We are a consumer toy brand selling outdoor toys through chain stores, and want a foldable camera quadcopter for beginners, made under contract.
The remote control and phone app come from other suppliers.

1. Volume is 200,000 a year. Aim for a factory cost of US$12, without remote control and packaging.
2. Folded, with its blades on, it fits a sleeve of 145 × 110 × 65 mm. Open, it is at most 300 mm wide over the blade tips.
3. Flying mass is at most 120 g, with battery and camera.
4. It hovers for 0.13 h per charge on one 3.7 V cell, drawing 16 W. For noise and fingers, the rotors turn at 8,000 rpm at most.
5. The arms click open and shut. Each holds against 1 N at its end and folds at less than 3 N. Pushed past fully open with 5 N at its end, it is not damaged.
6. The camera tilts by hand from straight ahead to straight down, stays where it is set, and sends video to a phone over 2.4 GHz. There is a front light, and one power button on top.
7. The battery changes without tools and cannot go in upside down. It charges outside the aircraft from a 5 V micro-USB lead, at 500 mA at most. We also sell it as a spare.
8. Owners can change a blade with one small screwdriver.
9. It is used outdoors on dry days of 5 to 35 °C, on grass and dusty paths. It stands on its own feet with 10 mm clear under the camera at any tilt.
10. A rotor blocked by a finger or grass must not burn anything out.
11. The maker is a toy moulding and assembly house. Its moulds open along one line, without sliding cores. Assembly is by hand, with small presses.

---

**How much rotor 16 W can carry**

At the 120 g limit each of four rotors lifts 0.294 N. The ideal power for that is T^1.5/√(2ρA). With a 110 mm rotor it is 1.06 W each, or 4.2 W in all, so motors, gears and blades together need 26% efficiency. Small 55 mm rotors straight on the motor shafts would need 8.5 W, or 53%, which small brushed motors and toy blades don't give. They would also have to run far above 8,000 rpm. So I take 110 mm rotors and gear them down.

Brushless motors would waste less, but each wants a three-phase controller with six switches where a brushed motor needs one. The US$12 decides it: four coreless brushed motors, 8.5 × 20 mm, each on one low-side MOSFET.

A motor turns at 42,000 rpm under load. A 9-tooth pinion on a 48-tooth wheel gives 5.33 to 1, so the rotor turns at 7,875 rpm on 3.7 V. I allow 3.3 mN·m per rotor in hover and 6 at full thrust. With gear losses that is about 0.65 and 1.2 mN·m at the motor. At module 0.3 the centres are 0.3 × 57/2 = 8.55 mm apart, enough for the motor to hang beside the rotor's lower bearing. The peak tooth force is 6/7.2 = 0.83 N, light enough for dry plastic gears: nylon on acetal. The rotor shaft is 1.5 mm stainless steel in two oiled bronze bushes. The wheel sits between them and limits the end float to 0.15 mm each way.

**Folding 271 mm into a sleeve**

The rotor centres stand 161 mm apart across and 139.5 mm along, so the tips of front and rear rotors pass 29.5 mm apart. The arms are 71 mm long from hinge to rotor, and the hinges are 68.5 mm apart along the body. Folded along the flanks at one level, the arms would collide. Arms short enough to lie end to end would be about 25 mm long, and would bring the rotors to 94 mm pitch, less than their diameter. So the arms lie at two levels, 18 mm apart, and the front ones fold first. The front hubs then pass under the rear arms with 0.5 mm to spare.

Rigid rotors would make the folded aircraft 180 mm long or, turned across, 180 mm wide, and at no angle between would it fit the sleeve. Each blade therefore swings on a 2 mm pin between two hub plates, and straightens as the rotor speeds up. A blade of about 0.4 g, centred 28 mm out, pulls 0.0004 × 0.028 × 838² = 8 N at 8,000 rpm. Held at both ends, the pin sees 8/(2 × 3.14) = 1.3 MPa in shear. One central screw releases both blades.

**Arms that click**

Each arm root is an eye on a hollow 5 mm post, trapped between shells. The front arms lie between belly cover and tray, the rear ones between tray and canopy. A springy tongue moulded into the floor drops a 45° wedge into a notch at either end of the 107° travel. The wedge reaches 0.85 mm into the eye and the notch is 0.6 mm deep, so a new tongue keeps pressing and the arm doesn't rattle. I estimate 1.1 to 2.3 N at the arm's end to leave a notch, depending on friction.

The walls of the slots are the hard stops. A front arm's open stop ends about 5 mm from the hinge, so 5 N at the rotor becomes 5 × 71/5 = 71 N on the wall. A web about 2 mm thick ties that wall to the hinge boss and the shoulder's top. It is nearly twice the wall, so it may show as sink on the shoulder. I accept that for the strength.

**Shells, moulds and what they ask**

At 200,000 a year every shell is moulded, 1.0 to 1.3 mm thick, the pod covers in a heat-resistant blend of polycarbonate and ABS and the rest in ABS. Blades are polypropylene, which bends in a crash, and the lower hubs are acetal. Without sliding cores, every opening must be reachable from above or below, so the camera pivots, battery openings and nose window all lie on parting lines. Front right and rear left share one arm, and the other two share its mirror image, so four corners need two arm moulds. The pod covers differ front to rear, because they are also the feet and stand at two heights.

Each motor sits in a cup in its pod cover, with a window in each side. Left whole, the windows would open 176° of its circumference to the air, and to fingers. Two upright ribs in each leave slots about 2 mm wide, with the metal about 1 mm behind them, and 132° open. With whole windows I would expect 30 K/W in hover. If all the heat left through them, the ribs make that 30 × 176/132 = 40 K/W. At 1.6 W of loss the motor is then 64 K above the air.

**Battery, boards and leads**

A 0.6 Ah pouch cell at 4.3 A lasts 0.6/4.3 = 0.14 h. The full-thrust draw of 8.5 A is 14C on a cell rated 25C. The pack slides in from the tail on two rails. A tongue in its floor latches behind the belly cover's rim, and I estimate 6 N of thumb to free it, still to be tested. A pack strapped underneath would be simpler, but its 16.8 mm would use up the 16.9 mm under the belly. The lid's long edges are bevelled to pass rails in the bay's upper corners, and an upside-down pack meets those rails with square edges. Fuse, protection and a 255 mA charger ride in the pack, so a spare is complete.

The flight board lies under the button. The video board has its own place in the nose, which keeps the camera's ribbon short. The camera barrel turns on side pivots, and two O-rings squeezed beside it hold its tilt. Two 0.6 mm leads run inside each arm, leave it beside the hinge eye with slack for folding, and plug into the flight board. A blocked motor would draw 5.5 A, which reads 5.5 × 20 = 110 mV on its 20 mΩ shunt. The firmware then limits the current and stops all four motors after 0.2 s. It can't if a MOSFET has shorted, so a second one on the flight board feeds all four motors. A comparator opens it when any shunt averages over 70 mV, or 3.5 A, for 0.3 s, and it stays open until the battery is pulled.

**Order at the bench**

The wheel is pressed on its shaft, the shaft goes up through the arm's pod, and the lower hub is pressed on while the shaft's bare foot stands on the anvil. With the pod cover on, that force would go through the wheel's press fit. Then come the cover with its motor, the blades and the hub cap. Camera and video board are joined on the open belly cover. Front arms, tray, flight board and rear arms follow, then the plugs, canopy and screws. The button snaps in from above, and the battery slides in last. The pack comes complete from its supplier, who builds it to my drawings and welds it shut, and it is replaced whole. Shells, arms, rotors and the two main boards come apart with 28 small screws.

**Check against the brief**

1. Cost: not costed. Quotes for motors, pack, boards and mouldings must be added up against the US$12. Brushed motors, shared arm moulds and moulds without sliding cores serve it.
2. Folded size: met, about 127 × 96 × 57 mm with the blades stowed along the arms, in a sleeve of 145 × 110 × 65 mm. Open width: met, 271 of 300 mm.
3. Mass: not shown yet. I estimate 112 g with about 3 g of leads and chips, only 8 g under the limit; to be weighed, and the shells thinned if it is over.
4. Rotor speed: to be tested at the cell's nominal 3.7 V, since 7,875 rpm is only 1.6% under the limit and motors differ by more. A freshly charged cell would miss it: at 4.2 V the rotors could reach 7,875 × 4.2/3.7 = 8,940 rpm. So the firmware holds the motors' mean voltage to 3.7 V, or to less if the fastest motors need it, to be tested on a full cell. Hover power works out at 4.3 × 3.7 = 15.9 W, to be tested. So is the 0.13 h, which takes 93% of the cell and leaves almost no reserve. At 5 °C a cell gives less, and a loss of 7% already misses the time, so a larger cell must be worked out within the mass limit.
5. Detent forces: to be tested; the low end of my estimate is only just above 1 N. Creep in the pressed tongues lowers it, so thicker ones must be worked out. The 5 N push: to be tested. I estimate 21 to 24 MPa in the front stop and yielding from about 9 N, so a hard crash can damage it.
6. Camera tilt: met, 0 to 90°. Light and button: met. Holding friction and video link: to be tested.
7. Battery: met for tool-free change, keying and charging, at 255 of 500 mA.
8. Blade change: met, one screw per rotor.
9. Ground clearance: met, 12.4 mm against 10 at the worst tilt, near 57°. Heat: to be tested. On a 35 °C day the motors may reach 99 °C in hover, where ABS softens. At steady full thrust a motor takes 2 A × 3.7 V = 7.4 W and gives 0.0012 × 4,398 = 5.3 W, so it may reach 35 + 2.1 × 40 = 119 °C. Bare cans that hot burn fingers, so the ribs in the cups' windows keep fingers off the metal. The pod covers' blend must be a grade that softens at about 130 °C, which leaves little in hand. How hot the ribs themselves get is to be tested too. The arms are still ABS, and a rib in each ends 0.2 mm above a motor hot enough to soften it, so they must change to the covers' blend. Plain neodymium magnets weaken for good from about 80 °C, so the motors must have a grade made for 150 °C. Dust and grass: to be tested, since the gears run dry behind open windows.
10. Blocked rotor: to be tested. It rests on firmware first; no motor has a cut-out of its own. A shorted MOSFET could then set a blocked motor alight, so the motors' shared supply has a second switch, which a circuit of its own is to open when a motor stays blocked. As set, it can fail to: at 119 °C a winding has 1.39 times its cold resistance, so on a cell at 3.0 V a blocked motor draws 5.5/1.39 × 3.0/3.7 = 3.2 A, under the 3.5 A trip. The trip must come down, but stay above the firmware's 2.5 A. At 5 mΩ the second switch costs 8.5 × 5 = 43 mV at full thrust, and its trip time is to be tested.
11. Maker's limits: met. Building the pack takes a small ultrasonic welder and a soldering iron besides the hand presses. That is more than the brief allows, so the pack is bought complete, at a price that counts toward the US$12. Boards and motors come with their leads soldered on.

Two more points remain. The battery puts the centre of mass a little behind the rotors' middle, so I expect the rear rotors to carry about 53%. If hover needs 6,500 rpm, full speed gives at most (8,000/6,500)² = 1.5 times the weight, which leaves little for wind. The lift must be measured, and the buyer asked what wind it has to fly in.

The aircraft can't be released before the cell, the detents' tongues, the arms' plastic and the trip current have been changed, and the speed cap, the heat of motors, arms and pod covers, and the motors' second switch have been tested.

design.py (build123d, millimetres) builds the pieces and their assembly, and ends with product, the parts list, where each made piece names the folder of its shop programs. Its other words: bodies: what moves as one, the first standing still; joins: how the copies of a body hold; joints: a tree, each at 0 in the pose drawn; after: joints that move first; holds_by: the pair that keeps a setting, or hand, or load; stops: copies that meet at the end of a range; couples: gears, screws, belts and cables; followers: pushed along until they touch; cables: drawn only; order: each copy with the way it comes from, and how far; show: about six seconds of the product at work; comes_out: pulls right out; limbs: a latch, tab or flap that bends as part of its piece; yearly: how many are made in a year; spec: the ratings, loads, sizes and flows of such a product; drives: what moves each axis; tools: tool points with their payload; balances: it walks, flies, swims or balances. Part 1 of 3:

FILE: design.py
"""Folding camera quadcopter. The nose points to +y."""

import math
from functools import cache

from build123d import *


# ---------------------------------------------------------------- general
WALL, THIN = 1.1, 1.0  # shells; arms, ribs and battery case
DRAFT, CORE_DRAFT = 1.0, 0.6
SCREW_D, SCREW_L, HUB_SCREW_L, SCREW_HEAD = 1.4, 5, 4, 2.7  # thread-forming screws
PILOT_D, PILOT_DEPTH, CLEAR_D, SINK_D, BOSS_D = 1.1, 4.6, 1.7, 3.0, 3.0
BUSH_GRIP, PEG_GRIP, CAMERA_GRIP, MOTOR_GRIP, SPIGOT_GRIP = 0.07, 0.04, 0.05, 0.09, 0.04  # the flats and ribs of the pressed seats are so much tight
KNURL_GRIP = 0.04  # gear and hub on the shaft as headed; the crests of its knurls stand 0.1 larger
BOARD_T = 0.8
UP, DOWN = [0, 0, 1], [0, 0, -1]

# ---------------------------------------------------------------- levels
SPLIT = 21  # belly cover to tray; the front arms lie on it
DECK = 39  # top of the deck; the rear arms lie on it, so that they fold over the front rotors
DECK_UNDER = DECK - THIN
RIM, RIM_NOSE, RIM_KNEE = 46, 35.5, 9  # tray to canopy: level behind y = RIM_KNEE, falling to the nose
NOSE = 62.5
RIM_FALL = (RIM - RIM_NOSE) / (NOSE - RIM_KNEE)

# ---------------------------------------------------------------- canopy
# Right half of the plan, nose to tail: x, y, corner radius
CANOPY = [(13.7, NOSE, 0.8), (15.4, 52, 40), (18.1, 8.8, 10), (28, -10.8, 9), (27.5, -24, 60), (23.6, -48, 50), (19.6, -59.2, 5), (0, -64.2, 60)]
# y, half width, x of the crease, z of the edge, of the crease and of the crown
ROOF = [(-64, 21, 20, 45.7, 46.1, 47.3), (-57, 21, 19.4, 47.0, 47.7, 49.4), (-45, 24.1, 18.3, 47.4, 49.9, 51.7), (-30, 26.5, 16.8, 47.4, 51.6, 53.2),
        (-12, 27.8, 14.7, 47.4, 52.4, 53.6), (-2, 23.6, 13.6, 47.4, 52.1, 53.2), (9, 18.4, 12.4, 47.2, 51.2, 52.2), (19, 17.5, 11.3, 45.4, 49.8, 50.6),
        (33, 16.6, 9.8, 42.6, 47.1, 47.7), (47, 15.7, 8.6, 39.9, 43.8, 44.2), (53.5, 15.2, 9.8, 38.6, 41.4, 41.7), (58.5, 14.4, 12, 37.7, 38.9, 39.2), (64, 14.9, 14.3, 36.1, 36.4, 36.5)]
CREASE_STEP = 0.55
NOSE_FACET = [(4.7, 48.5, 43.5), (12.2, NOSE, 36.9)]  # half width, y and z of its upper and lower edge
BUTTON_Y, BUTTON_D, BUTTON_RING, BUTTON_TOP, BUTTON_BEVEL = 3.5, 11, 7.3, 52.9, 0.45
BUTTON_SEAT, BUTTON_BORE, BUTTON_KEY_TOP = 45.7, 11.3, 49.5
HOOK_W, HOOK_L, HOOK_H, HOOK_BARB = 3, 6, 1, 0.35  # the button's two hooks catch under the canopy's collar
BUTTON_PLAY, SWITCH_TRAVEL = 0.3, 0.25  # the button rests on the switch, with this gap over its barbs
NOSE_SCREW, TAIL_SCREW, BELLY_SCREW = (11, 36.5), (11, -50), (17.3, -23.2)
TOWER = 1.4  # the tail screws' seats stand so far above the deck

# ---------------------------------------------------------------- tray and belly cover
SHOULDER = [(14.2, NOSE, 0), (26, 52.7, 0), (26.2, 38, 0), (15.5, 31.3, 0)]
SHOULDER_STEP, SHOULDER_SLOPE, SHOULDER_BEVEL = 1, 17, 0.7
TUB_FRONT = 35
TUB_FLOOR = [(16.1, TUB_FRONT, 0), (16.2, 4, 10), (24.3, -13, 9), (24.3, -25, 30), (19.5, -46, 30), (15.8, -54, 5), (0, -57.8, 45)]
BAY_HALF, BAY_INSIDE, BAY_FRONT, BAY_REAR, BAY_RAKE, BAY_LEAD_IN = 15.95, 14.62, 32.8, -30.5, 6, 0.8
KEY_RAILS = [(-35.5, -29.2), (-12, 30)]  # from y to y in the bay's upper corners; they stop a pack that is upside down at the mouth
DECK_FRONT, GATE_PAD_Y = 41.5, -62.3
DISH_DEPTH, DISH_FRONT, RAIL_X = 3, 45, 9
LAMP_FLOOR, LAMP_Y, LAMP_SIZE = 30.3, 58, (20, 5.4)
WINDOW_HALF, WINDOW_FLANGE, WINDOW_PROUD = 7, 1.3, 0.6

# ---------------------------------------------------------------- arms
HINGE_X, FRONT_HINGE_Y, REAR_HINGE_Y = 19, 49.5, -19
SPREAD, FOLD = 30, 107  # open, from sideways; travel to the folded stop
ARM_L, ARM_HALF, ARM_H, ROOT_H, ARM_DRAFT, ARM_LIFT = 71, 5.75, 6.5, 5, 4, 0.05
ARM_STEP, ARM_RAMP = (17, 30, 19), (31, -43, 3.5)  # x, skew and slope: the wedge-shaped step at its foot, the ramp beyond it at its head
SLOT_SIZE, SLOT_FIRST, SLOT_PITCH, SLOT_ROW = (3, 1.5), 12.3, 5, 2.8
EYE_R, POST_D, POST_PLAY, POST_H, POST_WEB = 5.9, 5, 0.12, 5.1, 4
STOP_WEB, EYE_ROOM = (-1.3, 1), 0.3  # the web behind a front arm's open stop: x of its faces from the hinge; its gap round the eye
FLANKS = [(3.7, 3.45), (6.6, 3.45), (12, 1.9), (40, THIN)]  # x and thickness; the thick part meets the stops
LEAD_HOLE_AT, LEAD_HOLE, PEG_AT, PEG_SIZE = 5.2, (3.8, 2.4), 25, (3, 1.8)  # the hole passes the motor's plug
TONGUE_X, TONGUE_T, TONGUE_TIP, TONGUE_L, TONGUE_END = 6.15, 2.1, 1.2, 9.5, -3.7  # detent
BUMP_AT = 196  # so far round the eye that its drag points along the tongue and cannot wedge it either way
BUMP_R, BUMP_DEPTH, BUMP_FLANK, NOTCH_DEPTH = 0.4, 0.85, 45, 0.6  # the notch is the shallower by more than the eye's play, so the tongue always presses
POD_R, POD_H, POD_WINDOW, POD_NOTCH, POD_BOSS_D = 9.4, 8, (4.3, 8, 44), 1.6, 5.6
LUG_AT, LUG_R, LUG_H = (-9.6, 7.1), 1.9, 4.5

# ---------------------------------------------------------------- drive; heights from the arm's underside
MODULE, PINION_TEETH, GEAR_TEETH, SHIFT, BACKLASH, DEDENDUM = 0.3, 9, 48, 0.35, 0.08, 1.35
CENTRES = MODULE * (PINION_TEETH + GEAR_TEETH) / 2
MOTOR_D, MOTOR_L, MOTOR_SHAFT_D, MOTOR_TOP = 8.5, 20, 1, 2
PINION_Z, PINION_H, GEAR_Z, GEAR_FACE, GEAR_HUB_D, GEAR_GATE_R = 2.35, 2.6, 2.6, 1.8, 3.6, 4.6
GEAR_GATES = (30, 150, 270)
SHAFT_D, SHAFT_END_D, SHAFT_FOOT, SHAFT_TOP, GEAR_SEAT_D, GEAR_SEAT = 1.5, 1.35, -1.8, 11.8, 1.56, (1, 4.3)
BUSH_D, BUSH_L, BUSH_FLANGE = 3, 2.5, (4, 0.4)
LOWER_BUSH, UPPER_BUSH, FLOAT = 0.6, 4.7, 0.15  # the flanges' faces; end float each way
DUCT_END, DUCT_HALF, DRAIN_D = 15.2, 1.1, 1.5
VENT_ANGLES, VENT_R, MOTOR_RIBS = ((36, 58), (69, 91), (102, 124)), (4.2, 5.25), (0, 137, -137)  # three slots in each side of the motor's cup, too narrow for fingers; radius at their foot and head

# ---------------------------------------------------------------- rotors
HUB_L, HUB_W, HUB_BOSS_D, PIN_AT, PIN_D = 20.4, 8, 5.2, 6.4, 2
HUB_Z, HUB_SLEEVE, HUB_GAP, CAP_H = 7.5, 5.1, 1.9, 2
BLADE_Z = HUB_Z + HUB_SLEEVE + THIN + HUB_GAP / 2
CAP_Z = BLADE_Z + HUB_GAP / 2
BLADE_L, ROOT_R, ROOT_T, BLADE_SWING = 48.6, 3.5, 1.7, 104
# Along the blade: x, y of the leading and the trailing edge, pitch angle, camber, thickness, drop
BLADE_FOIL = [(0, 2.8, -2.5, 0, 0, 1.2, 0.1), (4.5, 4.4, -4.6, 2, 0, 1.25, 0.2), (8, 5.5, -6.2, 8, 0.2, 1.25, 0.55), (12, 5.9, -7.4, 20, 0.6, 1.25, 0.85),
              (17, 5.7, -7.2, 25, 0.8, 1.2, 1), (32, 4.9, -5.6, 20, 0.7, 1.05, 0.8), (50, 3.6, -3.5, 15, 0.5, 0.95, 0.6)]
TIP_R = 1.6
FOIL_THICKNESS = [(0, 0), (0.02, 0.45), (0.08, 0.78), (0.3, 1), (0.6, 0.93), (0.85, 0.78), (0.94, 0.62), (1, 0.3)]  # share of the chord, and of the thickness

# ---------------------------------------------------------------- camera, boards and battery
CAMERA_Y, CAMERA_R, CAMERA_HALF, SNOUT_R, SNOUT_L, PIVOT_D, CHEEK_X, TILT = 55.5, 6.2, 5.5, 4.7, 7.2, 2.6, 6.3, 90
CAMERA_PEG, CAMERA_PEG_D, LENS_HOLE_R = (2.9, -3.25), 1.2, 3.3
SENSOR, SENSOR_BACK, SENSOR_T, LENS_D, LENS_L = 7, -1.5, 2.6, 6.5, 4.9
RIBBON_W, RIBBON_PLAY = 6, 0.3  # the camera's ribbon, and the room at each of its edges
FLIGHT_Z, FLIGHT_HALF, FLIGHT_SPAN, FLIGHT_SCREWS = 42.4, 12.5, (-11, 36.6), [(x, y) for x in (-10, 10) for y in (-8.5, 22)]
VIDEO_Z, VIDEO_HALF, VIDEO_SPAN, VIDEO_SCREWS = 29.5, 12.5, (33.5, 52.8), [(-6.9, 35.7), (6.9, 35.7)]
# Sockets on the flight board: x, y, and the turn from +y to the way their leads leave
MOTOR_SOCKETS, NOSE_SOCKET, LIGHT_SOCKET = [(8.7, 30.2, 0), (-8.7, 30.2, 0), (-9.2, -2.8, 90), (9.2, -2.8, -90)], (2.8, 28.6, 0), (-3.2, 28.6, 0)
SOCKET_PITCH, SOCKET_L, SOCKET_H, SLIM_SOCKET_H, PLUG_FRONT = 1.2, 4.5, 1.5, 1.1, 2
RADIO_AERIAL, VIDEO_AERIAL, RIBBON_SOCKET_Y = (-10.7, 10.7), (10, 40.6), 50.1
VIDEO_LEADS, LAMP_LEADS, CELL_LAND_Y = [(10.7, y) for y in (45.6, 48.3, 51)], [(-6.2, -4.05), (-6.2, -1.35)], -19.2
LEAD_D, CELL_LEAD_D, RIBBON_T = 0.6, 1.2, 0.15  # thin-walled 28 AWG, and 22 AWG
SWITCH_SIZE, SWITCH_H, BAROMETER_AT, BAROMETER_FOAM, FOAM_SQUEEZE = (5.2, 0.9), 1.5, (0, -8), (6, 6), 0.8
CONTACT_D, CONTACT_X, CONTACT_Y, CONTACT_L, CONTACT_BEND, CONTACT_POINT = 1, 2, 34.5, 7.9, 1.5, 0.2
HOUSING_HALF, HOUSING_EAR, HOUSING_T, HOUSING_PLAY = 3.6, 1.2, 3, 0.05  # the contacts' housing; its ears slide down into the tray
PACK_Z, PACK_L, PACK_HALF, PACK_SPLIT, PACK_H, PACK_RAKE = SPLIT + 0.1, 77, 14.35, 11.2, 16.8, 3
PACK_KEY, PACK_GRIPS, USB_HALF = 2.1, (-69, -71, -73), 4.4  # bevel of the lid's long edges; finger ribs
WELD_RIDGE, WELD_SEAM = (0.45, 0.35), 0.1  # width and height of the ridge; the gap that it fills
CELL_SIZE, CELL_FRONT, PAD_SIZE, PAD_Y = (25, 44.4, 8.3), 1.2, (16, 14, 3), -33
PACK_BOARD_HALF, PACK_BOARD_SPAN, CHARGER_SPAN, SOCKET_SIZE = 13.2, (-22, -1.1), (1.1 - PACK_L, 13 - PACK_L), (7, 7, 3)
CHARGE_LAMP_X, CHARGE_LEADS, CHARGE_LEAD_ENDS = -7.2, (6.2, 8.9, 11.6), (CHARGER_SPAN[1] - 1.6, PACK_BOARD_SPAN[0] + 2)
LATCH_HALF, LATCH_T, LATCH_ROOT, LATCH_END, LATCH_BARB, LATCH_PLAY = 5, 1.8, -47, -70, 1.1, 0.3
THUMB_RIB, LATCH_LIFT = (2.4, 3), 5.6  # thickness and height; degrees to the stop in the lid
CONTACT_Z = PACK_Z + PACK_SPLIT + SOCKET_SIZE[2] / 2

# ---------------------------------------------------------------- pose
# Name, side, end, direction of the hub, directions of its two blades
CORNERS = [("front right", 1, 1, -8, (73.5, 71)), ("front left", -1, 1, -35, (47, 137)), ("rear left", -1, -1, -12, (-1, 129.5)), ("rear right", 1, -1, -37, (59, 143.5))]


# ================================================================ sketching and features
def turned(x, y, angle):
    a = math.radians(angle)
    return x * math.cos(a) - y * math.sin(a), x * math.sin(a) + y * math.cos(a)


def both(half):
    """A whole outline from its right half."""
    return [*half, *[(-p[0], *p[1:]) for p in reversed(half) if p[0]]]


def rectangle(x0, x1, y0, y1, radius=0):
    return [(x0, y0, radius), (x1, y0, radius), (x1, y1, radius), (x0, y1, radius)]


def centred(length, width, radius=0):
    return rectangle(-length / 2, length / 2, -width / 2, width / 2, radius)


def neighbours(corners):
    """Each corner with its radius and the directions toward the corners before and after it."""
    points = [Vector(*c[:2]) for c in corners]
    return [(p, c[2] if len(c) > 2 else 0, (points[k - 1] - p).normalized(), (points[(k + 1) % len(points)] - p).normalized()) for k, (p, c) in enumerate(zip(points, corners))]


def winding(corners):
    return 1 if sum(a[0] * b[1] - a[1] * b[0] for a, b in zip(corners, [*corners[1:], corners[0]])) > 0 else -1


def inset(corners, by):
    """The same outline, so much further in."""
    hand, moved = winding(corners), []
    for p, radius, back, on in neighbours(corners):
        n0, n1 = Vector(back.Y, -back.X) * hand, Vector(-on.Y, on.X) * hand
        q = p + (n0 + n1) * (by / (1 + n0.dot(n1)))
        moved.append((q.X, q.Y, radius and max(radius - by * math.copysign(1, on.cross(back).Z * hand), 0.3)))
    return moved


def outline(corners, z=0):
    """A level face through corners (x, y) or (x, y, radius)."""
    turns = []
    for p, radius, back, on in neighbours(corners[::winding(corners)]):
        p, half = p + (0, 0, z), math.acos(back.dot(on)) / 2
        run = radius / math.tan(half)
        turns.append((p + back * run, p + (back + on).normalized() * (radius / math.sin(half) - radius), p + on * run, radius))
    edges = []
    for (a, middle, b, radius), following in zip(turns, [*turns[1:], turns[0]]):
        edges += ([Edge.make_three_point_arc(a, middle, b)] if radius else []) + [Edge.make_line(b, following[0])]
    return Face(Wire(edges))


def block(corners, z0, z1, draft=0, mode=Mode.ADD):
    """An extrusion that has the outline at z0 and narrows toward z1."""
    face, way = outline(corners), (0, 0, abs(z1 - z0))
    solid = Solid.extrude_taper(face, way, draft) if draft else Solid.extrude(face, way)
    add(Pos(0, 0, z0) * (solid if z1 > z0 else solid.mirror(Plane.XY)), mode=mode)


def boss(at, d, z0, z1, draft=0, mode=Mode.ADD):
    """A round boss or hole that is d across at z0 and narrows toward z1."""
    plane, h = Plane((*at, z0), x_dir=(0.6, 0.8, 0), z_dir=(0, 0, z1 - z0)), abs(z1 - z0)
    add(Solid.make_cone(d / 2, d / 2 - h * math.tan(math.radians(draft)), h, plane) if draft else Solid.make_cylinder(d / 2, h, plane), mode=mode)


def hole(at, d, z0, z1, lead_in=0):
    """A cored hole from z0 to z1, with a chamfer at its mouth."""
    boss(at, d, z0, z1, mode=Mode.SUBTRACT)
    if lead_in:
        boss(at, d + 2 * lead_in, z0, z0 + math.copysign(1.2 * lead_in, z1 - z0), 45, Mode.SUBTRACT)


def pilot(at, z0, z1):
    """The drafted hole for a screw, with a chamfer at its mouth."""
    boss(at, PILOT_D + 0.05, z0, z1, CORE_DRAFT, Mode.SUBTRACT)
    boss(at, PILOT_D + 0.4, z0, z0 + math.copysign(0.24, z1 - z0), 45, Mode.SUBTRACT)


def gripping_hole(at, across_flats, z0, z1, lead_in):
    """The six-sided seat of a round part; only its flats are tight."""
    corner = across_flats / math.sqrt(3)
    block([(at[0] + x, at[1] + y) for x, y in (turned(corner, 0, 60 * k) for k in range(6))], z0, z1, mode=Mode.SUBTRACT)
    boss(at, across_flats + 2 * lead_in, z0, z0 + math.copysign(1.2 * lead_in, z1 - z0), 45, Mode.SUBTRACT)


def across(profile, half, mode=Mode.ADD, plane=Plane.YZ):
    """A side profile, extruded to both sides."""
    add(Solid.extrude(plane.offset(-half) * outline(profile), plane.z_dir * 2 * half), mode=mode)


def pair(shape, mode=Mode.ADD):
    """A feature of the right side, and its mirror image."""
    add([shape, shape.mirror(Plane.YZ)], mode=mode)


def sides(at):
    return [at, (-at[0], at[1])]


def row_at(rows, x):
    """A row between the given ones, on curves that never overshoot them."""
    steps = [b[0] - a[0] for a, b in zip(rows, rows[1:])]
    rates = [[(v - u) / h for u, v in zip(a, b)] for a, b, h in zip(rows, rows[1:], steps)]
    slopes = [rates[0], *([2 * p * q / (p + q) if p * q > 0 else 0 for p, q in zip(a, b)] for a, b in zip(rates, rates[1:])), rates[-1]]
    x = min(max(x, rows[0][0]), rows[-1][0])
    k = max(i for i in range(len(steps)) if rows[i][0] <= x)
    t, h = (x - rows[k][0]) / steps[k], steps[k]
    return [(1 + 2 * t) * (1 - t) ** 2 * a + t * (1 - t) ** 2 * h * p + t * t * (3 - 2 * t) * b + t * t * (t - 1) * h * q for a, b, p, q in zip(rows[k], rows[k + 1], slopes[k], slopes[k + 1])]


def spaced(a, b, count):
    return [a + (b - a) * k / (count - 1) for k in range(count)]


def bow(a, b, lift):
    """A shallow curve from a to b whose middle stands out by the vector lift."""
    return Edge.make_bezier(a, (Vector(a) + Vector(b)) / 2 + Vector(lift) * 2, b)


def lines(*points):
    return [Edge.make_line(a, b) for a, b in zip(points, points[1:])]


# ================================================================ canopy and button
@cache
def under_rim():
    """All that lies below the joint between tray and canopy."""
    with BuildPart() as part:
        across([(-100, -10), (100, -10), (100, RIM - RIM_FALL * (100 - RIM_KNEE)), (RIM_KNEE, RIM), (-100, RIM)], 70)
    return part.part


@cache
def roof(depth=0):
    """The raised, crowned middle facet, the two flanks and the flat nose facet, so far below the canopy's outer face."""
    sections = []
    for y in spaced(ROOF[0][0], ROOF[-1][0], 33):
        _, half, crease, z_edge, z_crease, z_crown = row_at(ROOF, y)
        step = min(CREASE_STEP, (z_crease - z_edge) / 2)
        fall = z_crease - step - z_edge
        slope = fall / (half - crease) * 1.3
        ends = [(s * (half + 1.2), y, z_edge - 1.2 * slope - depth * math.hypot(1, slope)) for s in (1, -1)]
        tops = [(s * (crease - depth / 2), y, z_crease - depth) for s in (1, -1)]
        feet = [(s * (crease - depth / 2 + step * 0.6), y, z_crease - step - depth) for s in (1, -1)]
        edges = [bow(ends[0], feet[0], (0, 0, 0.11 * fall)), *lines(feet[0], tops[0]), bow(*tops, (0, 0, z_crown - z_crease)),
                 *lines(tops[1], feet[1]), bow(feet[1], ends[1], (0, 0, 0.11 * fall))]
        sections.append(Wire(edges + lines(ends[1], (ends[1][0], y, SPLIT), (ends[0][0], y, SPLIT), ends[0])))
    (x0, y0, z0), (x1, y1, z1) = NOSE_FACET
    fall = (z0 - z1) / (y1 - y0)
    plan = inset(both([(x0, y0), (2 * x1 - x0, 2 * y1 - y0)]), -depth)
    facet = Face(Wire.make_polygon([(x, y, z0 - fall * (y - y0) - depth * math.hypot(1, fall)) for x, y, _ in plan]))
    return Solid.make_loft(sections) - Solid.extrude(facet, (0, 0, 10))


def hinge_boss(y, floor, top):
    """The screw boss that enters a hinge post; the ends of its ribs keep the arm's eye down."""
    for side in (1, -1):
        x, end = side * HINGE_X, floor + POST_WEB
        boss((x, y), BOSS_D + 2 * (top - end) * math.tan(math.radians(CORE_DRAFT)), top, end, CORE_DRAFT)
        for dx, dy in ((3.6, 0.58), (0.58, 3.6)):
            block(rectangle(x - dx, x + dx, y - dy, y + dy), top, floor + POST_H + 0.02, CORE_DRAFT)


def make_canopy():
    top, collar = ROOF[4][5] + 1, BUTTON_SEAT + BUTTON_PLAY
    foam, foam_top = [(BAROMETER_AT[0] + x, BAROMETER_AT[1] + y, r) for x, y, r in FOAM_PLAN], FLIGHT_Z + BOARD_T + BAROMETER_FOAM[1] - FOAM_SQUEEZE
    with BuildPart() as foam_socket:  # its rib bites into the barometer's foam at both ends, and presses it on the board
        block(inset(foam, -1), top, foam_top - 3, CORE_DRAFT)
        block(inset(foam, 0.02), foam_top - 3, top, CORE_DRAFT, Mode.SUBTRACT)
        rear, front = foam[0][1], foam[2][1]
        across([(rear, top), (rear, foam_top - 2.8), (rear + 0.4, foam_top - 2), (rear + 0.45, foam_top), (front - 0.45, foam_top), (front - 0.4, foam_top - 2), (front, foam_top - 2.8), (front, top)], 0.55)
    with BuildPart() as inside:  # bosses and ribs
        hinge_boss(REAR_HINGE_Y, DECK, top - 2)
        for at in sides(TAIL_SCREW):
            boss(at, BOSS_D + 0.4, top - 2, DECK + TOWER, CORE_DRAFT)
        for at in sides(NOSE_SCREW):
            boss(at, BOSS_D + 0.3, top - 6, DECK, CORE_DRAFT)
        for x in (-8, 8):
            block(rectangle(x - 0.55, x + 0.55, LAMP_Y - 1, LAMP_Y + 1.8), DECK + 2, LAMP_FLOOR + LAMP_SIZE[1] + 0.3, DRAFT)
        boss((0, BUTTON_Y), BUTTON_BORE + 2.2, top, collar, CORE_DRAFT)
        add(foam_socket.part)
        add(roof(WALL / 2), mode=Mode.INTERSECT)
    with BuildPart() as bore:
        boss((0, BUTTON_Y), BUTTON_BORE + 2 * (top - collar) * math.tan(math.radians(CORE_DRAFT)), top, collar - 0.1, CORE_DRAFT)
        block(rectangle(-0.55, 0.55, BUTTON_Y + BUTTON_D / 2 - 0.8, BUTTON_Y + BUTTON_D), collar - 0.1, BUTTON_KEY_TOP, CORE_DRAFT, Mode.SUBTRACT)  # key
        rear, middle, front = (row_at(ROOF, BUTTON_Y + way * BUTTON_D / 2)[5] for way in (-1, 0, 1))
        mouth = Plane((0, BUTTON_Y, middle - BUTTON_BEVEL - 0.6), x_dir=(1, 0, 0), z_dir=(0, rear - front, BUTTON_D))
        add(Solid.make_cone(BUTTON_BORE / 2 - 0.4, BUTTON_BORE / 2 + 1.4, 1.8, mouth))
    with BuildPart() as room:
        block(inset(both(CANOPY), WALL), SPLIT + 1, top)
        add(roof(WALL), mode=Mode.INTERSECT)
    with BuildPart() as canopy:
        block(both(CANOPY), SPLIT + 2, top)
        add(roof(), mode=Mode.INTERSECT)
        add(under_rim(), mode=Mode.SUBTRACT)
        add(room.part, mode=Mode.SUBTRACT)
        add(inside.part)
        add(bore.part, mode=Mode.SUBTRACT)
        for place, z in (((HINGE_X, REAR_HINGE_Y), DECK + POST_WEB), (TAIL_SCREW, DECK + TOWER), (NOSE_SCREW, DECK)):
            for at in sides(place):
                pilot(at, z, z + PILOT_DEPTH)
    return canopy.part


def button_slots():
    """Four slits free the two hooks, and a flared fifth takes the canopy's key."""
    r, key = BUTTON_D / 2, BUTTON_KEY_TOP - BUTTON_SEAT + SWITCH_TRAVEL + 0.3
    with BuildPart() as slots:
        for y in (-HOOK_W / 2 - THIN, HOOK_W / 2):
            for x in (-r - 1, r - 2.2):
                block(rectangle(x, x + 3.2, y - 0.07, y + THIN + 0.07), -HOOK_H - 0.1, HOOK_L, CORE_DRAFT)
        across(both([(1.5, -0.1), (0.75, 1.4), (0.7, key)]), 1.2, plane=Plane.XZ.offset(0.4 - r))
    return slots.part


def make_button():
    """It snaps into the closed canopy from above. Origin level with its barbs."""
    r, top, foot = BUTTON_D / 2, BUTTON_TOP - BUTTON_SEAT, FLIGHT_Z + BOARD_T + SWITCH_H - BUTTON_SEAT
    barb = BUTTON_BORE / 2 + HOOK_BARB
    with BuildPart() as barbs:
        with BuildSketch(Plane.XZ):
            add(outline([(r - 0.9, 0), (r - 0.9, -HOOK_H), (r - 0.05, -HOOK_H), (barb, -0.25), (barb, 0)]))
        revolve(axis=Axis.Z)
        block(centred(2 * BUTTON_D, HOOK_W + 0.2), 1, -2, mode=Mode.INTERSECT)
    with BuildPart() as button:
        with BuildSketch(Plane.XZ):
            add(outline([(0, foot), (1, foot), (1.15, top - WALL), (r - 1.05, top - WALL), (r - 0.9, 0), (r, 0), (r - 0.07, top, 0.5),
                         (BUTTON_RING / 2 + 0.4, top), (BUTTON_RING / 2, top - 0.25), (BUTTON_RING / 2 - 0.4, top), (0, top)]))
        revolve(axis=Axis.Z)
        add(barbs.part)
        add(button_slots(), mode=Mode.SUBTRACT)
        across([(-0.45, top + 0.1), (0, top - 0.2), (0.45, top + 0.1)], 1.3, Mode.SUBTRACT, Plane.XZ.offset(2.9))
    return button.part


# ================================================================ tray and belly cover
def seat_point(x, y, end):
    """A point given from the right hinge of that end; y counts toward that end."""
    return HINGE_X + x, (FRONT_HINGE_Y if end > 0 else REAR_HINGE_Y) + end * y


def sweep_outline(end, reach=40):
    """What an arm passes over between its two stops."""
    opened, folded = SPREAD, SPREAD - FOLD
    points = [turned(0, ARM_HALF, opened), turned(reach, ARM_HALF, opened), turned(reach, 0, (opened + folded) / 2), turned(reach, -ARM_HALF, folded), turned(0, -ARM_HALF, folded)]
    return [seat_point(*p, end) for p in points]


def bump_plan(angle, depth):
    """A wedge that points at the hinge from this direction, and reaches so deep into the eye."""
    flank = math.radians(BUMP_FLANK)
    apex = EYE_R - depth - BUMP_R * (1 / math.cos(flank) - 1)
    return [(*turned(apex + run, side * run / math.tan(flank), angle), radius) for run, side, radius in ((0, 0, BUMP_R), (1.9, 1, 0), (1.9, -1, 0))]


def tongue_window(end):
    """The opening in the floor that frees a detent's tongue."""
    return [seat_point(*p[:2], end) for p in rectangle(-TONGUE_X - TONGUE_T - 0.9, -TONGUE_X + 1.9, TONGUE_END - THIN, TONGUE_L + 0.2)]


def hinge_seats(end, floor, thickness):
    """Hollow posts for two arms, and beside each a springy tongue whose bump drops into the eye's notches."""
    under, top = floor - thickness, floor + ROOT_H
    anchor = [(-2.6, TONGUE_L, 0), (-2.6, TONGUE_L + 0.6, 0), (-1, TONGUE_L + 1.9, 0), (TONGUE_T + 2.5, TONGUE_L + 1.9, 0), (TONGUE_T + 2.5, TONGUE_L, 0)]
    apex, far, near = bump_plan(BUMP_AT, BUMP_DEPTH)
    foot = apex[1] + (near[1] - apex[1]) * (TONGUE_X + apex[0]) / (apex[0] - near[0])
    back = [(-TONGUE_X - t, y, radius) for t, y, radius in [(0, foot, 0), (0, TONGUE_L, 0.8), *anchor, (TONGUE_T, TONGUE_L, 0.8), (TONGUE_TIP + 0.2, 0, 0), (TONGUE_TIP, TONGUE_END, 0)]]
    with BuildPart() as tongue:
        block([(*seat_point(x, y, end), radius) for x, y, radius in (far, apex, *back)], under, top, CORE_DRAFT)
        boss(seat_point(0, 0, end), 2 * (EYE_R - NOTCH_DEPTH + 0.2), top, top - 0.9, 35, Mode.SUBTRACT)  # leads the eye in
    with BuildPart() as window:
        block(tongue_window(end), under - (2 if end > 0 else 0), floor + 0.2)
    pair(window.part, Mode.SUBTRACT)
    pair(tongue.part)
    for at in sides(seat_point(0, 0, end)):
        boss(at, POST_D, floor - 0.3, floor + POST_H - 0.3, CORE_DRAFT)
        boss(at, POST_D - 0.12, floor + POST_H - 0.3, floor + POST_H, 30)
        boss(at, SINK_D + 0.1, under - 0.1, floor + POST_WEB - THIN, CORE_DRAFT, Mode.SUBTRACT)
        hole(at, BOSS_D + 0.2, floor + POST_H, floor + POST_WEB)
        hole(at, CLEAR_D, floor, floor + POST_H)


def neck_line(y):
    """The x at which a shoulder meets the canopy."""
    (x0, y0, _), (x1, y1, _) = CANOPY[1:3]
    return x0 + (x1 - x0) * (y - y0) / (y1 - y0)


def on_shoulder(plan, depth):
    """The plan, laid on the right shoulder's sloping top or on a plane so far under it."""
    z = lambda x, y: RIM - RIM_FALL * (y - RIM_KNEE) - SHOULDER_STEP - depth - (x - neck_line(y)) * math.tan(math.radians(SHOULDER_SLOPE))
    return Wire.make_polygon([(x, y, z(x, y)) for x, y, *_ in plan])


def over_shoulder(depth=0):
    return Solid.extrude(Face(on_shoulder(rectangle(-2, 70, 25, 101), depth)), (0, 0, 45))


def shoulder_top():
    """The right shoulder's top with its bevelled edge."""
    beyond = lambda a, b: (2 * a[0] - b[0], 2 * a[1] - b[1], 0)
    plan = [beyond(*SHOULDER[:2]), *SHOULDER[1:3], beyond(SHOULDER[3], SHOULDER[2])]
    return Solid.make_loft([on_shoulder(inset(plan, -0.4), SHOULDER_BEVEL + 0.4), on_shoulder(inset(plan, SHOULDER_BEVEL), 0)], True)


def neck_plan(rear, by):
    """The canopy's plan from the nose back to y = rear, so much further in."""
    return both([(CANOPY[0][0] - by, NOSE - by), (CANOPY[1][0] - by, CANOPY[1][1]), (neck_line(rear) - by, rear)])


def outside_neck(by=0.1):
    """The plan of all that lies to the right of the canopy's nose."""
    (x0, y0, _), (x1, y1, _) = CANOPY[:2]
    return [(x0 + (x0 - x1) * 37 / (y0 - y1) - by, y0 + 37), (x1 - by, y1), (neck_line(29) - by, 29), (66, 29), (66, y0 + 37)]


@cache
def tub(wall=0):
    """The flared upper part of the tray, or the room in it."""
    rim = inset(both([(neck_line(TUB_FRONT), TUB_FRONT, 0), *CANOPY[2:]]), 0.1 + wall)
    return Solid.make_loft([outline(inset(both(TUB_FLOOR), wall), DECK_UNDER).outer_wire(), outline(rim, RIM).outer_wire()], True)


@cache
def rear_slot():
    with BuildPart() as slot:
        block(inset(sweep_outline(-1), -8 * math.tan(math.radians(DRAFT))), DECK + 8, DECK, DRAFT)
    return slot.part


@cache
def window_notch():
    with BuildPart() as notch:
        block(rectangle(-WINDOW_HALF - 0.25, WINDOW_HALF + 0.25, NOSE - 3, NOSE + 3), RIM_NOSE + 3, LAMP_FLOOR + THIN, DRAFT)
    return notch.part


def key_corner(play=0, z=0):
    """The profile of what the bevel takes off the pack's right upper edge; z is the level of its floor."""
    x, top = PACK_HALF - PACK_KEY + play, z + PACK_H
    return [(x - 0.5, top + 0.5), (x + PACK_KEY + 0.7, top + 0.5), (x + PACK_KEY + 0.7, top - PACK_KEY - 0.7)]


def along(profile, y0, y1):
    """A profile in x and z, extruded from y0 to y1."""
    return Solid.extrude(Plane.XZ.offset(-y0) * outline(profile), (0, y1 - y0, 0))


def housing_plan(play=0):
    """The contacts' housing with its two ears, seen from above."""
    rear, front, ear = CONTACT_Y - HOUSING_T / 2, CONTACT_Y + HOUSING_T / 2, HOUSING_HALF + HOUSING_EAR
    return inset(both([(HOUSING_HALF, rear), (HOUSING_HALF, CONTACT_Y), (ear, CONTACT_Y), (ear, front)]), -play)


def make_tray():
    nose_top, shelf = RIM - 3, LAMP_FLOOR - WALL
    nose_plan = inset(both(SHOULDER), -8 * math.tan(math.radians(DRAFT)))
    with BuildPart() as shoulder_cut:
        block(outside_neck(), SPLIT, RIM + 5)
        add(over_shoulder(SHOULDER_BEVEL + 0.3), mode=Mode.INTERSECT)
        add(shoulder_top(), mode=Mode.SUBTRACT)
    with BuildPart() as nose:
        block(nose_plan, nose_top, SPLIT, DRAFT)
        pair(shoulder_cut.part, Mode.SUBTRACT)
    with BuildPart() as nose_room:
        block(inset(both(SHOULDER), 1.2), SPLIT - 1, DECK_UNDER, CORE_DRAFT)
        pair(over_shoulder(WALL + 0.1), Mode.SUBTRACT)
    with BuildPart() as tub_room:
        add(tub(1.3))
        block(rectangle(-40, 40, -70, 70), DECK, DECK - 5, mode=Mode.SUBTRACT)
    with BuildPart() as slot_wall:
        block([seat_point(*turned(s, -ARM_HALF - v, SPREAD - FOLD), -1) for s, v in ((4.6, 0), (27, 0), (27, 1.15), (4.6, 1.15))], DECK - 0.3, DECK + ROOT_H, CORE_DRAFT)
        add(tub(0.5), mode=Mode.INTERSECT)
    with BuildPart() as front_slot:
        block(inset(sweep_outline(1), -2 * ARM_LIFT * math.tan(math.radians(ARM_DRAFT))), SPLIT - ARM_LIFT, SPLIT + POST_H + ARM_LIFT, ARM_DRAFT)
    with BuildPart() as hinge_bosses:
        hinge_boss(FRONT_HINGE_Y, SPLIT, DECK)
        pair(over_shoulder(WALL / 2), Mode.SUBTRACT)
    with BuildPart() as stop_web:  # ties the wall that stops the open front arm to the hinge boss and the shoulder's top
        block(rectangle(*(HINGE_X + x for x in STOP_WEB), FRONT_HINGE_Y, NOSE), DECK, SPLIT, CORE_DRAFT)
        block(inset(both(SHOULDER), WALL / 2), SPLIT - 1, DECK, mode=Mode.INTERSECT)
        add(over_shoulder(WALL / 2), mode=Mode.SUBTRACT)
        boss(seat_point(0, 0, 1), 2 * (EYE_R + EYE_ROOM), SPLIT - ARM_LIFT, SPLIT + POST_H + ARM_LIFT, CORE_DRAFT, Mode.SUBTRACT)
    with BuildPart() as column:
        x, y = BELLY_SCREW
        block([(BAY_INSIDE, y - 2.1), (x + 2.1, y - 2.1, 2), (x + 2.1, y + 2.1, 2), (BAY_INSIDE, y + 2.1)], DECK_UNDER + 0.2, SPLIT, DRAFT)
    with BuildPart() as tray:
        # Battery bay, tub and nose
        block(rectangle(-BAY_HALF, BAY_HALF, BAY_REAR - BAY_RAKE - 1, TUB_FRONT - 1), DECK_UNDER + 0.2, SPLIT, DRAFT)
        across([(BAY_REAR, SPLIT), (BAY_REAR - BAY_RAKE, DECK_UNDER), (BAY_REAR - BAY_RAKE, DECK), (-60, DECK), (-60, SPLIT)], 20, Mode.SUBTRACT)
        add(tub())
        add(nose.part)
        pair(column.part)
        block(rectangle(-3.5, 3.5, GATE_PAD_Y, GATE_PAD_Y + 1.1), RIM, RIM - 1.2, DRAFT)  # pad for the gate
        add(under_rim(), mode=Mode.INTERSECT)
        block(rectangle(-BAY_INSIDE, BAY_INSIDE, -60, TUB_FRONT + 1), SPLIT - 1, DECK_UNDER, CORE_DRAFT, Mode.SUBTRACT)
        add([nose_room.part, tub_room.part], mode=Mode.SUBTRACT)
        block(neck_plan(TUB_FRONT - 2, 1.25), RIM, DECK, mode=Mode.SUBTRACT)
        block(neck_plan(DECK_FRONT, WALL), RIM, LAMP_FLOOR, CORE_DRAFT, Mode.SUBTRACT)
        # Slots and seats for the arms; the ends of the slots are their stops
        pair(slot_wall.part)
        pair(stop_web.part)
        pair(rear_slot(), Mode.SUBTRACT)
        pair(front_slot.part, Mode.SUBTRACT)
        hinge_seats(-1, DECK, THIN)
        add(hinge_bosses.part)
        # Shelf and slots for light strip and window
        block(rectangle(-11.5, 11.5, LAMP_Y - 1.2, NOSE - 0.8), LAMP_FLOOR, shelf)
        with BuildPart(mode=Mode.PRIVATE) as holder:
            block(rectangle(WINDOW_HALF + 0.3, 11.4, LAMP_Y - 1.2, NOSE - 2.45), LAMP_FLOOR - 0.1, LAMP_FLOOR + 3)
            block(rectangle(0, LAMP_SIZE[0] / 2 + 0.15, LAMP_Y - 0.1, LAMP_Y + BOARD_T + 0.1), LAMP_FLOOR - 1, RIM, mode=Mode.SUBTRACT)
        pair(holder.part)
        add(window_notch(), mode=Mode.SUBTRACT)
        # Cheeks and opening for the camera
        for side in (1, -1):
            block(rectangle(*sorted((side * (CHEEK_X - 0.08), side * (CHEEK_X + 1.5))), CAMERA_Y - 2.35, NOSE - 0.7), LAMP_FLOOR, SPLIT, CORE_DRAFT)
        block(rectangle(-CAMERA_HALF - 0.5, CAMERA_HALF + 0.5, NOSE - 3, NOSE + 3), SPLIT - 1, SPLIT + SNOUT_R + 0.02, DRAFT, Mode.SUBTRACT)
        add(Solid.make_cylinder(PIVOT_D / 2 + 0.1, 20, Plane((-10, CAMERA_Y, SPLIT), z_dir=(1, 0, 0))), mode=Mode.SUBTRACT)
        # Pocket that takes the plug forces off the contacts' housing, and the way down for the pins
        pocket, ear = CONTACT_Z - 1.2, HOUSING_HALF + HOUSING_EAR
        block(rectangle(-ear - 1.25, ear + 1.25, CONTACT_Y - 1.25, CONTACT_Y + HOUSING_T / 2 + 1.25), DECK_UNDER + 0.2, pocket, CORE_DRAFT)
        block(housing_plan(HOUSING_PLAY + (DECK - pocket) * math.tan(math.radians(CORE_DRAFT))), pocket, DECK + 0.1, CORE_DRAFT, Mode.SUBTRACT)
        block(housing_plan(HOUSING_PLAY + 0.35), DECK, DECK - 0.45, 40, Mode.SUBTRACT)
        block(rectangle(-HOUSING_HALF + 0.4, HOUSING_HALF - 0.4, CONTACT_Y - CONTACT_L - 1, CONTACT_Y), DECK_UNDER - 0.01, DECK + 1, mode=Mode.SUBTRACT)
        for span in KEY_RAILS:
            pair(along(key_corner(0.2, PACK_Z), *span))
        for y in (-35, -23):  # vents between battery and boards
            block(rectangle(-6, 6, y, y + 10, 2), DECK_UNDER - 0.01, DECK + 1, mode=Mode.SUBTRACT)
        # Bosses and screw holes
        for at in FLIGHT_SCREWS:
            boss(at, BOSS_D + 0.3, DECK - 0.2, FLIGHT_Z, DRAFT)
            pilot(at, FLIGHT_Z, DECK_UNDER - 0.1)
        boss((0, BUTTON_Y), 2, DECK - 0.2, FLIGHT_Z, DRAFT)  # backs the board under the switch
        for at in sides(TAIL_SCREW):
            boss(at, SINK_D + 2.1, DECK - 0.2, DECK + TOWER, DRAFT)
            hole(at, SINK_D, DECK_UNDER - 0.1, DECK + TOWER - THIN)
        for at in sides(TAIL_SCREW) + sides(NOSE_SCREW):
            hole(at, CLEAR_D, DECK_UNDER - 0.1, DECK + TOWER + 0.1)
        for at in sides(BELLY_SCREW):
            pilot(at, SPLIT, SPLIT + PILOT_DEPTH)
            boss(at, 2.1, DECK + 0.1, SPLIT + PILOT_DEPTH + 1.5, CORE_DRAFT, Mode.SUBTRACT)
        for at in sides((HINGE_X, FRONT_HINGE_Y)):
            pilot(at, SPLIT + POST_WEB, SPLIT + POST_WEB + PILOT_DEPTH)
    return tray.part


def dish_plan(by=0):
    return inset(both([(7, DISH_FRONT, 2), (BAY_HALF - 0.6, BAY_FRONT, 6), (BAY_HALF - 0.6, BAY_REAR + 0.3, 2)]), by)


def dish(wall, top):
    """The sunk part of the belly cover, with sides at 45 degrees; wall is measured level."""
    under = SPLIT - WALL
    return Solid.make_loft([outline(dish_plan(wall + under - z), z).outer_wire() for z in (top, under - DISH_DEPTH + wall * 0.7)], True)


def make_belly_cover():
    under, half = SPLIT - WALL, BAY_HALF - 0.3
    floor = under - DISH_DEPTH
    bx, by = BELLY_SCREW
    ears = inset(both(SHOULDER), 0.25)[:3]
    plan = [(*ears[0][:2], 0.5), (*ears[1][:2], 1.5), (*ears[2][:2], 1.5), (half, 31.7, 0), (half, by + 3, 0), (bx + 1.9, by + 1.9, 1.5), (bx + 1.9, by - 1.9, 1.5), (half, by - 3, 0), (half, BAY_REAR, 0)]
    with BuildPart() as belly:
        block(both(plan), under, SPLIT)
        add(dish(0, under))
        with BuildPart(mode=Mode.PRIVATE) as room:
            add(dish(1.5, under))
            block(dish_plan(1.5), under, SPLIT + 1)
            for x in (-RAIL_X, RAIL_X):  # the rails that the battery slides on
                block(rectangle(x - 0.65, x + 0.65, BAY_REAR - 2, BAY_FRONT + 1), floor, SPLIT + 2, CORE_DRAFT, Mode.SUBTRACT)
            block(rectangle(-20, 20, BAY_FRONT, BAY_FRONT + 1.2), floor, SPLIT + 2, CORE_DRAFT, Mode.SUBTRACT)
        add(room.part, mode=Mode.SUBTRACT)
        block(rectangle(-RAIL_X, RAIL_X, BAY_FRONT + 0.02, BAY_FRONT + 1.15), SPLIT, SPLIT + 2.5)  # the battery's stop
        across([(BAY_REAR - 0.1, SPLIT - BAY_LEAD_IN), (BAY_REAR + BAY_LEAD_IN + 0.1, SPLIT + 0.1), (BAY_REAR - 0.1, SPLIT + 0.1)], BAY_HALF, Mode.SUBTRACT)
        for at in VIDEO_SCREWS:  # hollow towers for the video board, so that its ribbon is plugged in while all lies open
            boss(at, BOSS_D + 1.4, floor + 0.5, VIDEO_Z, CORE_DRAFT)
            boss(at, 2.2, floor - 0.1, VIDEO_Z - PILOT_DEPTH - 1.2, CORE_DRAFT, Mode.SUBTRACT)
            pilot(at, VIDEO_Z, VIDEO_Z - PILOT_DEPTH - 0.2)
        with BuildSketch(Plane.XY.offset(floor - 1)):
            with Locations((0, 2)), GridLocations(3.2, 12, 5, 4):
                SlotOverall(8, 1.4, rotation=90)
            with Locations((0, 38)), GridLocations(3.2, 0, 3, 1):  # under the video board
                SlotOverall(6, 1.4, rotation=90)
        extrude(amount=3, mode=Mode.SUBTRACT)
        # Opening and bearings for the camera
        for side in (1, -1):
            add(Solid.make_cylinder(PIVOT_D / 2 + WALL + 0.1, 3.6, Plane((side * CHEEK_X, CAMERA_Y, SPLIT), z_dir=(side, 0, 0))).split(Plane.XY.offset(SPLIT - 0.5), Keep.BOTTOM))
        block(rectangle(-CHEEK_X, CHEEK_X, CAMERA_Y - CAMERA_R - 0.3, NOSE + 1), floor, SPLIT + 1, mode=Mode.SUBTRACT)
        add(Solid.make_cylinder(PIVOT_D / 2 + 0.1, 17.2, Plane((-8.6, CAMERA_Y, SPLIT), z_dir=(1, 0, 0))), mode=Mode.SUBTRACT)
        hinge_seats(1, SPLIT, WALL)
        for at in sides(BELLY_SCREW):
            hole(at, CLEAR_D, under - 0.1, SPLIT + 0.1)
        for at in sides(NOSE_SCREW):  # ways for the driver
            boss(at, SINK_D + 2.6, SPLIT, floor)
            hole(at, SINK_D + 0.4, floor - 1, SPLIT + 0.1)
    return belly.part


def make_window():
    """Origin on the face of its flange."""
    h = RIM_NOSE - LAMP_FLOOR - 0.1
    with BuildPart() as window:
        block(rectangle(-WINDOW_HALF - WINDOW_FLANGE, WINDOW_HALF + WINDOW_FLANGE, -h, 0, 0.4), 0, -THIN)
        block(rectangle(-WINDOW_HALF, WINDOW_HALF, -h, -THIN - 0.05, 0.4), 0, WINDOW_PROUD + 1.3, 1)
        block(rectangle(WALL - WINDOW_HALF, WINDOW_HALF - WALL, WALL - h, -THIN - WALL - 0.05, 0.3), -THIN, WINDOW_PROUD + 0.2, 1, Mode.SUBTRACT)
    return window.part


# ================================================================ arms
def over_arm(depth=0):
    """All that lies above an arm's stepped top."""
    with BuildPart() as room:
        block(rectangle(-20, 90, -10, 10), ROOT_H - depth, 20)
        under = Solid.make_box(120, 30, ARM_H - depth, Plane((-25, -15, 0)))
        for (x, skew, slope), z in ((ARM_STEP, ROOT_H), (ARM_RAMP, ARM_H)):
            a = math.radians(slope)
            under = under.split(Plane((x, 0, z), z_dir=(*turned(-math.sin(a), 0, skew), math.cos(a))).offset(-depth), Keep.BOTTOM)
        add(under, mode=Mode.SUBTRACT)
    return room.part


def channel_plan(flanks, end, play=0):
    """The room between an arm's flanks."""
    half = [(x, ARM_HALF - wall - play) for x, wall in (*flanks, (end, THIN))]
    return half + [(x, -y) for x, y in reversed(half)]


def lug_plan(x):
    """The two screw lugs beside the motor, for a rotor axis at x."""
    u, v = LUG_AT
    half = [(x - 2, POD_R - 0.6, 0), (x + u - LUG_R, v + LUG_R, LUG_R - 0.1), (x + u - LUG_R - 0.6, ARM_HALF - 1, 0)]
    return half + [(a, -b, r) for a, b, r in reversed(half)]


def pod_windows():
    inner, outer, angle = POD_WINDOW
    with BuildSketch(Plane.XY.offset(POD_H - 3)) as windows:
        with Locations((ARM_L, 0)):
            Circle(outer)
            Circle(inner, mode=Mode.SUBTRACT)
        add([outline([(ARM_L, 0), *[(ARM_L + p[0], p[1]) for p in (turned(12, 0, a + s * angle / 2) for s in (-1, 1))]]) for a in (0, 90, 180, 270)], mode=Mode.INTERSECT)
        fillet(windows.vertices(), 0.5)
    return windows.sketch


def pod_notches():
    """The two side windows run out through the pod's edge."""
    _, outer, angle = POD_WINDOW
    half = outer * math.sin(math.radians(angle / 2)) - 0.2
    with BuildPart() as notches:
        for side in (1, -1):
            block(rectangle(ARM_L - half, ARM_L + half, *sorted((side * (outer - 2), side * (POD_R + 1)))), POD_H + 0.1, POD_H - POD_NOTCH, 3)
    return notches.part

@cache
def make_arm_a():
    """Front right and rear left; it folds clockwise. Origin under the hinge, x toward the rotor."""
    pod, seat, motor = (ARM_L, 0), UPPER_BUSH + BUSH_FLANGE[1], ARM_L - CENTRES
    with BuildPart() as room:
        block(channel_plan(FLANKS, ARM_L), 0, ARM_H, ARM_DRAFT)
        add(over_arm(THIN), mode=Mode.SUBTRACT)
        boss(pod, 2 * (POD_R - THIN), 0, POD_H - THIN, DRAFT)
    with BuildPart() as pod_shell:
        boss(pod, 2 * POD_R, 0, POD_H, DRAFT)
        chamfer(pod_shell.edges().sort_by(Axis.Z)[-1], 0.4)
    with BuildPart() as arm:
        block(rectangle(0, ARM_L, -ARM_HALF, ARM_HALF), 0, ARM_H + 1, ARM_DRAFT)
        add(over_arm(), mode=Mode.SUBTRACT)
        boss((0, 0), 2 * EYE_R, 0, ROOT_H, CORE_DRAFT)
        add(pod_shell.part)
        block(lug_plan(ARM_L), 0, LUG_H, DRAFT)
        add(room.part, mode=Mode.SUBTRACT)
        with BuildSketch(Plane.XY.offset(ARM_H - 1.5)):
            with Locations((ARM_L - SLOT_FIRST - 1.5 * SLOT_PITCH, 0)), GridLocations(SLOT_PITCH, 2 * SLOT_ROW, 4, 2):
                SlotOverall(*SLOT_SIZE)
        extrude(amount=2, mode=Mode.SUBTRACT)
        extrude(pod_windows(), 4, mode=Mode.SUBTRACT)
        add(pod_notches(), mode=Mode.SUBTRACT)
        for side in (1, -1):
            pilot((ARM_L + LUG_AT[0], side * LUG_AT[1]), 0, LUG_H + 0.1)
        # Seat of the upper bush, and the rib that keeps the motor down
        boss(pod, POD_BOSS_D + 1.2, UPPER_BUSH + BUSH_L, seat, 16)
        hole(pod, 4.6, POD_H, UPPER_BUSH + BUSH_L)  # room for the hub's sleeve
        gripping_hole(pod, BUSH_D - BUSH_GRIP, seat, POD_H + 1, 0.3)
        block(rectangle(motor - 3.8, motor - 2.5, -1.6, 1.6), ARM_H - 0.5, MOTOR_TOP + 0.2, DRAFT)
        # Socket for the cover's peg; it grips only sideways, and leaves the length to the spigot in the pod
        slot = rectangle(PEG_AT - PEG_SIZE[0] / 2 - 0.4, PEG_AT + PEG_SIZE[0] / 2 + 0.4, (PEG_GRIP - PEG_SIZE[1]) / 2, (PEG_SIZE[1] - PEG_GRIP) / 2)
        block([(x, y, 1) for x, y, _ in inset(slot, -1.15)], ARM_H - THIN, THIN, DRAFT)
        block(slot, THIN, THIN + 2.9, mode=Mode.SUBTRACT)
        block(inset(slot, -0.3), THIN, THIN + 0.36, 45, Mode.SUBTRACT)
        # Eye, with the way out for the leads and the notches for open and folded
        boss((0, 0), POST_D + POST_PLAY, 0, ROOT_H, CORE_DRAFT, Mode.SUBTRACT)
        boss((0, 0), POST_D + POST_PLAY + 0.6, 0, 0.4, 45, Mode.SUBTRACT)
        with BuildSketch(Plane.XY.offset(ROOT_H - 1.5)):
            with Locations((LEAD_HOLE_AT, 0)):
                SlotOverall(*LEAD_HOLE, rotation=90)
        extrude(amount=2, mode=Mode.SUBTRACT)
        for angle in (BUMP_AT - SPREAD, BUMP_AT - SPREAD + FOLD):
            block(bump_plan(angle, NOTCH_DEPTH), ROOT_H, 0, CORE_DRAFT, Mode.SUBTRACT)
    return arm.part


def make_arm_b():
    """Front left and rear right."""
    with BuildPart() as arm:
        add(mirror(make_arm_a(), Plane.XZ, mode=Mode.PRIVATE))
    return arm.part


@cache
def motor_vents():
    """The slots that lay over a third of the motor's can open to the downwash, with ribs between them: their outer part, open downward, and their inner part, open to the gear room."""
    motor, seat, knee = (-CENTRES, 0), MOTOR_TOP - MOTOR_L, -SPLIT - ARM_LIFT
    foot, head = VENT_R
    wedges = [[(x - CENTRES, side * y) for x, y in (turned(r, 0, angle) for r, angle in ((2, a), (9, a), (9, b), (2, b)))] for side in (1, -1) for a, b in VENT_ANGLES]
    with BuildPart() as cone:
        with BuildSketch(Plane.XZ.shift_origin((*motor, 0))):
            add(outline([(0, knee - 1), (foot - 0.07, knee - 1), (foot, seat), (head, -THIN), (head + 0.03, 0.5), (0, 0.5)]))
        revolve(axis=Axis((*motor, 0), UP))
    with BuildPart() as outer:
        for wedge in wedges:
            block(inset(wedge, -0.1), knee - 0.5, -THIN, CORE_DRAFT)
        add(cone.part, mode=Mode.SUBTRACT)
    with BuildPart() as inner:
        for wedge in wedges:
            block(inset(wedge, -0.1), 0.2, seat, CORE_DRAFT)
        add(cone.part, mode=Mode.INTERSECT)
    return outer.part, inner.part


def pod_cover(height):
    """Closes pod and arm from below, holds the motor and the lower bush, and is the foot. Origin on the rotor axis.."""
    motor, seat = (-CENTRES, 0), MOTOR_TOP - MOTOR_L
    knee, sole = -SPLIT - ARM_LIFT, -height - ARM_LIFT
    peg, spigot = [(x + PEG_AT - ARM_L, y) for x, y, _ in centred(*PEG_SIZE)], 2 * (POD_R - THIN) + SPIGOT_GRIP
    with BuildPart() as lip:  # a tight spigot round three quarters of the pod sets the two bushes in line
        boss((0, 0), spigot, 0, 1.3, DRAFT)
        boss((0, 0), spigot - 2.6 * math.tan(math.radians(DRAFT)), 1.3, 1.7, 35)
        hole((0, 0), spigot - 2 * THIN, -1, 2)
        block(rectangle(-2 * POD_R, -5.5, -POD_R, POD_R), -1, 2, mode=Mode.SUBTRACT)
    with BuildPart() as cup:  # three crush ribs hold the motor at its distance from the rotor shaft
        boss(motor, MOTOR_D + 0.04 - 2 * seat * math.tan(math.radians(CORE_DRAFT)), 0, seat, CORE_DRAFT)
        tip = (MOTOR_D - MOTOR_GRIP) / 2
        for angle in MOTOR_RIBS:
            across([(tip, seat - 1), (tip + 1, seat - 1), (tip + 1, 0.2), (tip, -0.8)], 0.35, Mode.SUBTRACT, Plane((*motor, 0), x_dir=(*turned(1, 0, angle), 0), z_dir=(*turned(0, -1, angle), 0)))
    with BuildPart() as cover:
        boss((0, 0), 2 * POD_R, 0, -THIN)
        block(lug_plan(0), 0, -THIN)
        block(rectangle(-DUCT_END - 4, -5, -ARM_HALF, ARM_HALF), 0, -THIN)
        block([(x - ARM_L, y) for x, y in channel_plan(FLANKS[1:], ARM_L - DUCT_END - 2, 0.2)], 0, THIN)
        block(peg, THIN, THIN + 2.2)
        block(peg, THIN + 2.2, THIN + 2.5, 40)
        add(lip.part)
        # Motor cup, duct for the leads, and leg
        boss(motor, MOTOR_D + 2.8, -0.5, seat - THIN, DRAFT)
        boss(motor, MOTOR_D + 1.8, seat - THIN, knee, 20)
        block(rectangle(-DUCT_END - 1.35, -CENTRES, -DUCT_HALF - 1.35, DUCT_HALF + 1.35, 1.7), -0.5, knee, DRAFT)
        if height > SPLIT:
            boss(motor, MOTOR_D - 0.3, knee, sole, 6)
        block(rectangle(-5.5, POD_BOSS_D / 2, -POD_BOSS_D / 2, POD_BOSS_D / 2, 2.6), -0.5, LOWER_BUSH - BUSH_L - 1.4, DRAFT)
        boss((0, 0), POD_BOSS_D, -0.5, LOWER_BUSH - BUSH_FLANGE[1])
        gripping_hole((0, 0), BUSH_D - BUSH_GRIP, LOWER_BUSH - BUSH_FLANGE[1], LOWER_BUSH - BUSH_L - 0.4, 0.3)
        add(cup.part, mode=Mode.SUBTRACT)
        for vent in motor_vents():
            add(vent, mode=Mode.SUBTRACT)
        hole(motor, DRAIN_D, sole - 0.1, sole + THIN + 0.1)
        boss(motor, MOTOR_D - 2.1, seat + 0.1, sole + THIN, 5.8, Mode.SUBTRACT)
        block(rectangle(-DUCT_END - 0.2, -CENTRES, -DUCT_HALF - 0.2, DUCT_HALF + 0.2, 0.8), 0.1, knee + THIN, CORE_DRAFT, Mode.SUBTRACT)
        for side in (1, -1):
            hole((LUG_AT[0], side * LUG_AT[1]), CLEAR_D, 0.1, -THIN - 0.1)
    return cover.part


def make_front_pod_cover():
    return pod_cover(SPLIT)


def make_rear_pod_cover():
    return pod_cover(DECK)


# ================================================================ drive
def gear_outline(teeth, shift):
    """Involute teeth at 20 degrees; the first stands on the x axis."""
    pitch = MODULE * teeth / 2
    base, root, tip = pitch * math.cos(math.radians(20)), pitch + MODULE * (shift - DEDENDUM), pitch + MODULE * (shift + (0.9 if shift > 0 else 1))
    involute = lambda r: math.tan(a := math.acos(min(base / r, 1))) - a
    thick = MODULE * (math.pi / 2 + 2 * shift * math.tan(math.radians(20))) - BACKLASH / 2
    half = lambda r: math.degrees(thick / 2 / pitch + involute(pitch) - involute(r))
    start = max(root, base)
    edges = []
    for k in range(teeth):
        point = lambda r, side, tooth=k: turned(r, 0, 360 * tooth / teeth + side * half(r))
        flank = lambda side: [point(r, side) for r in (start, (start + tip) / 2, tip)]
        edges += [Edge.make_three_point_arc(*flank(-1)), Edge.make_line(point(tip, -1), point(tip, 1)), Edge.make_three_point_arc(*flank(1)[::-1])]
        edges += lines(point(start, 1), *([point(root, 1), point(root, -1, k + 1)] if root < start else []), point(start, -1, k + 1))
    return Face(Wire(edges))


def make_pinion():
    with BuildPart() as pinion:
        extrude(gear_outline(PINION_TEETH, SHIFT), PINION_H, (0, 0, 1))
        hole((0, 0), MOTOR_SHAFT_D - 0.05, 0, PINION_H, 0.12)
    return pinion.part
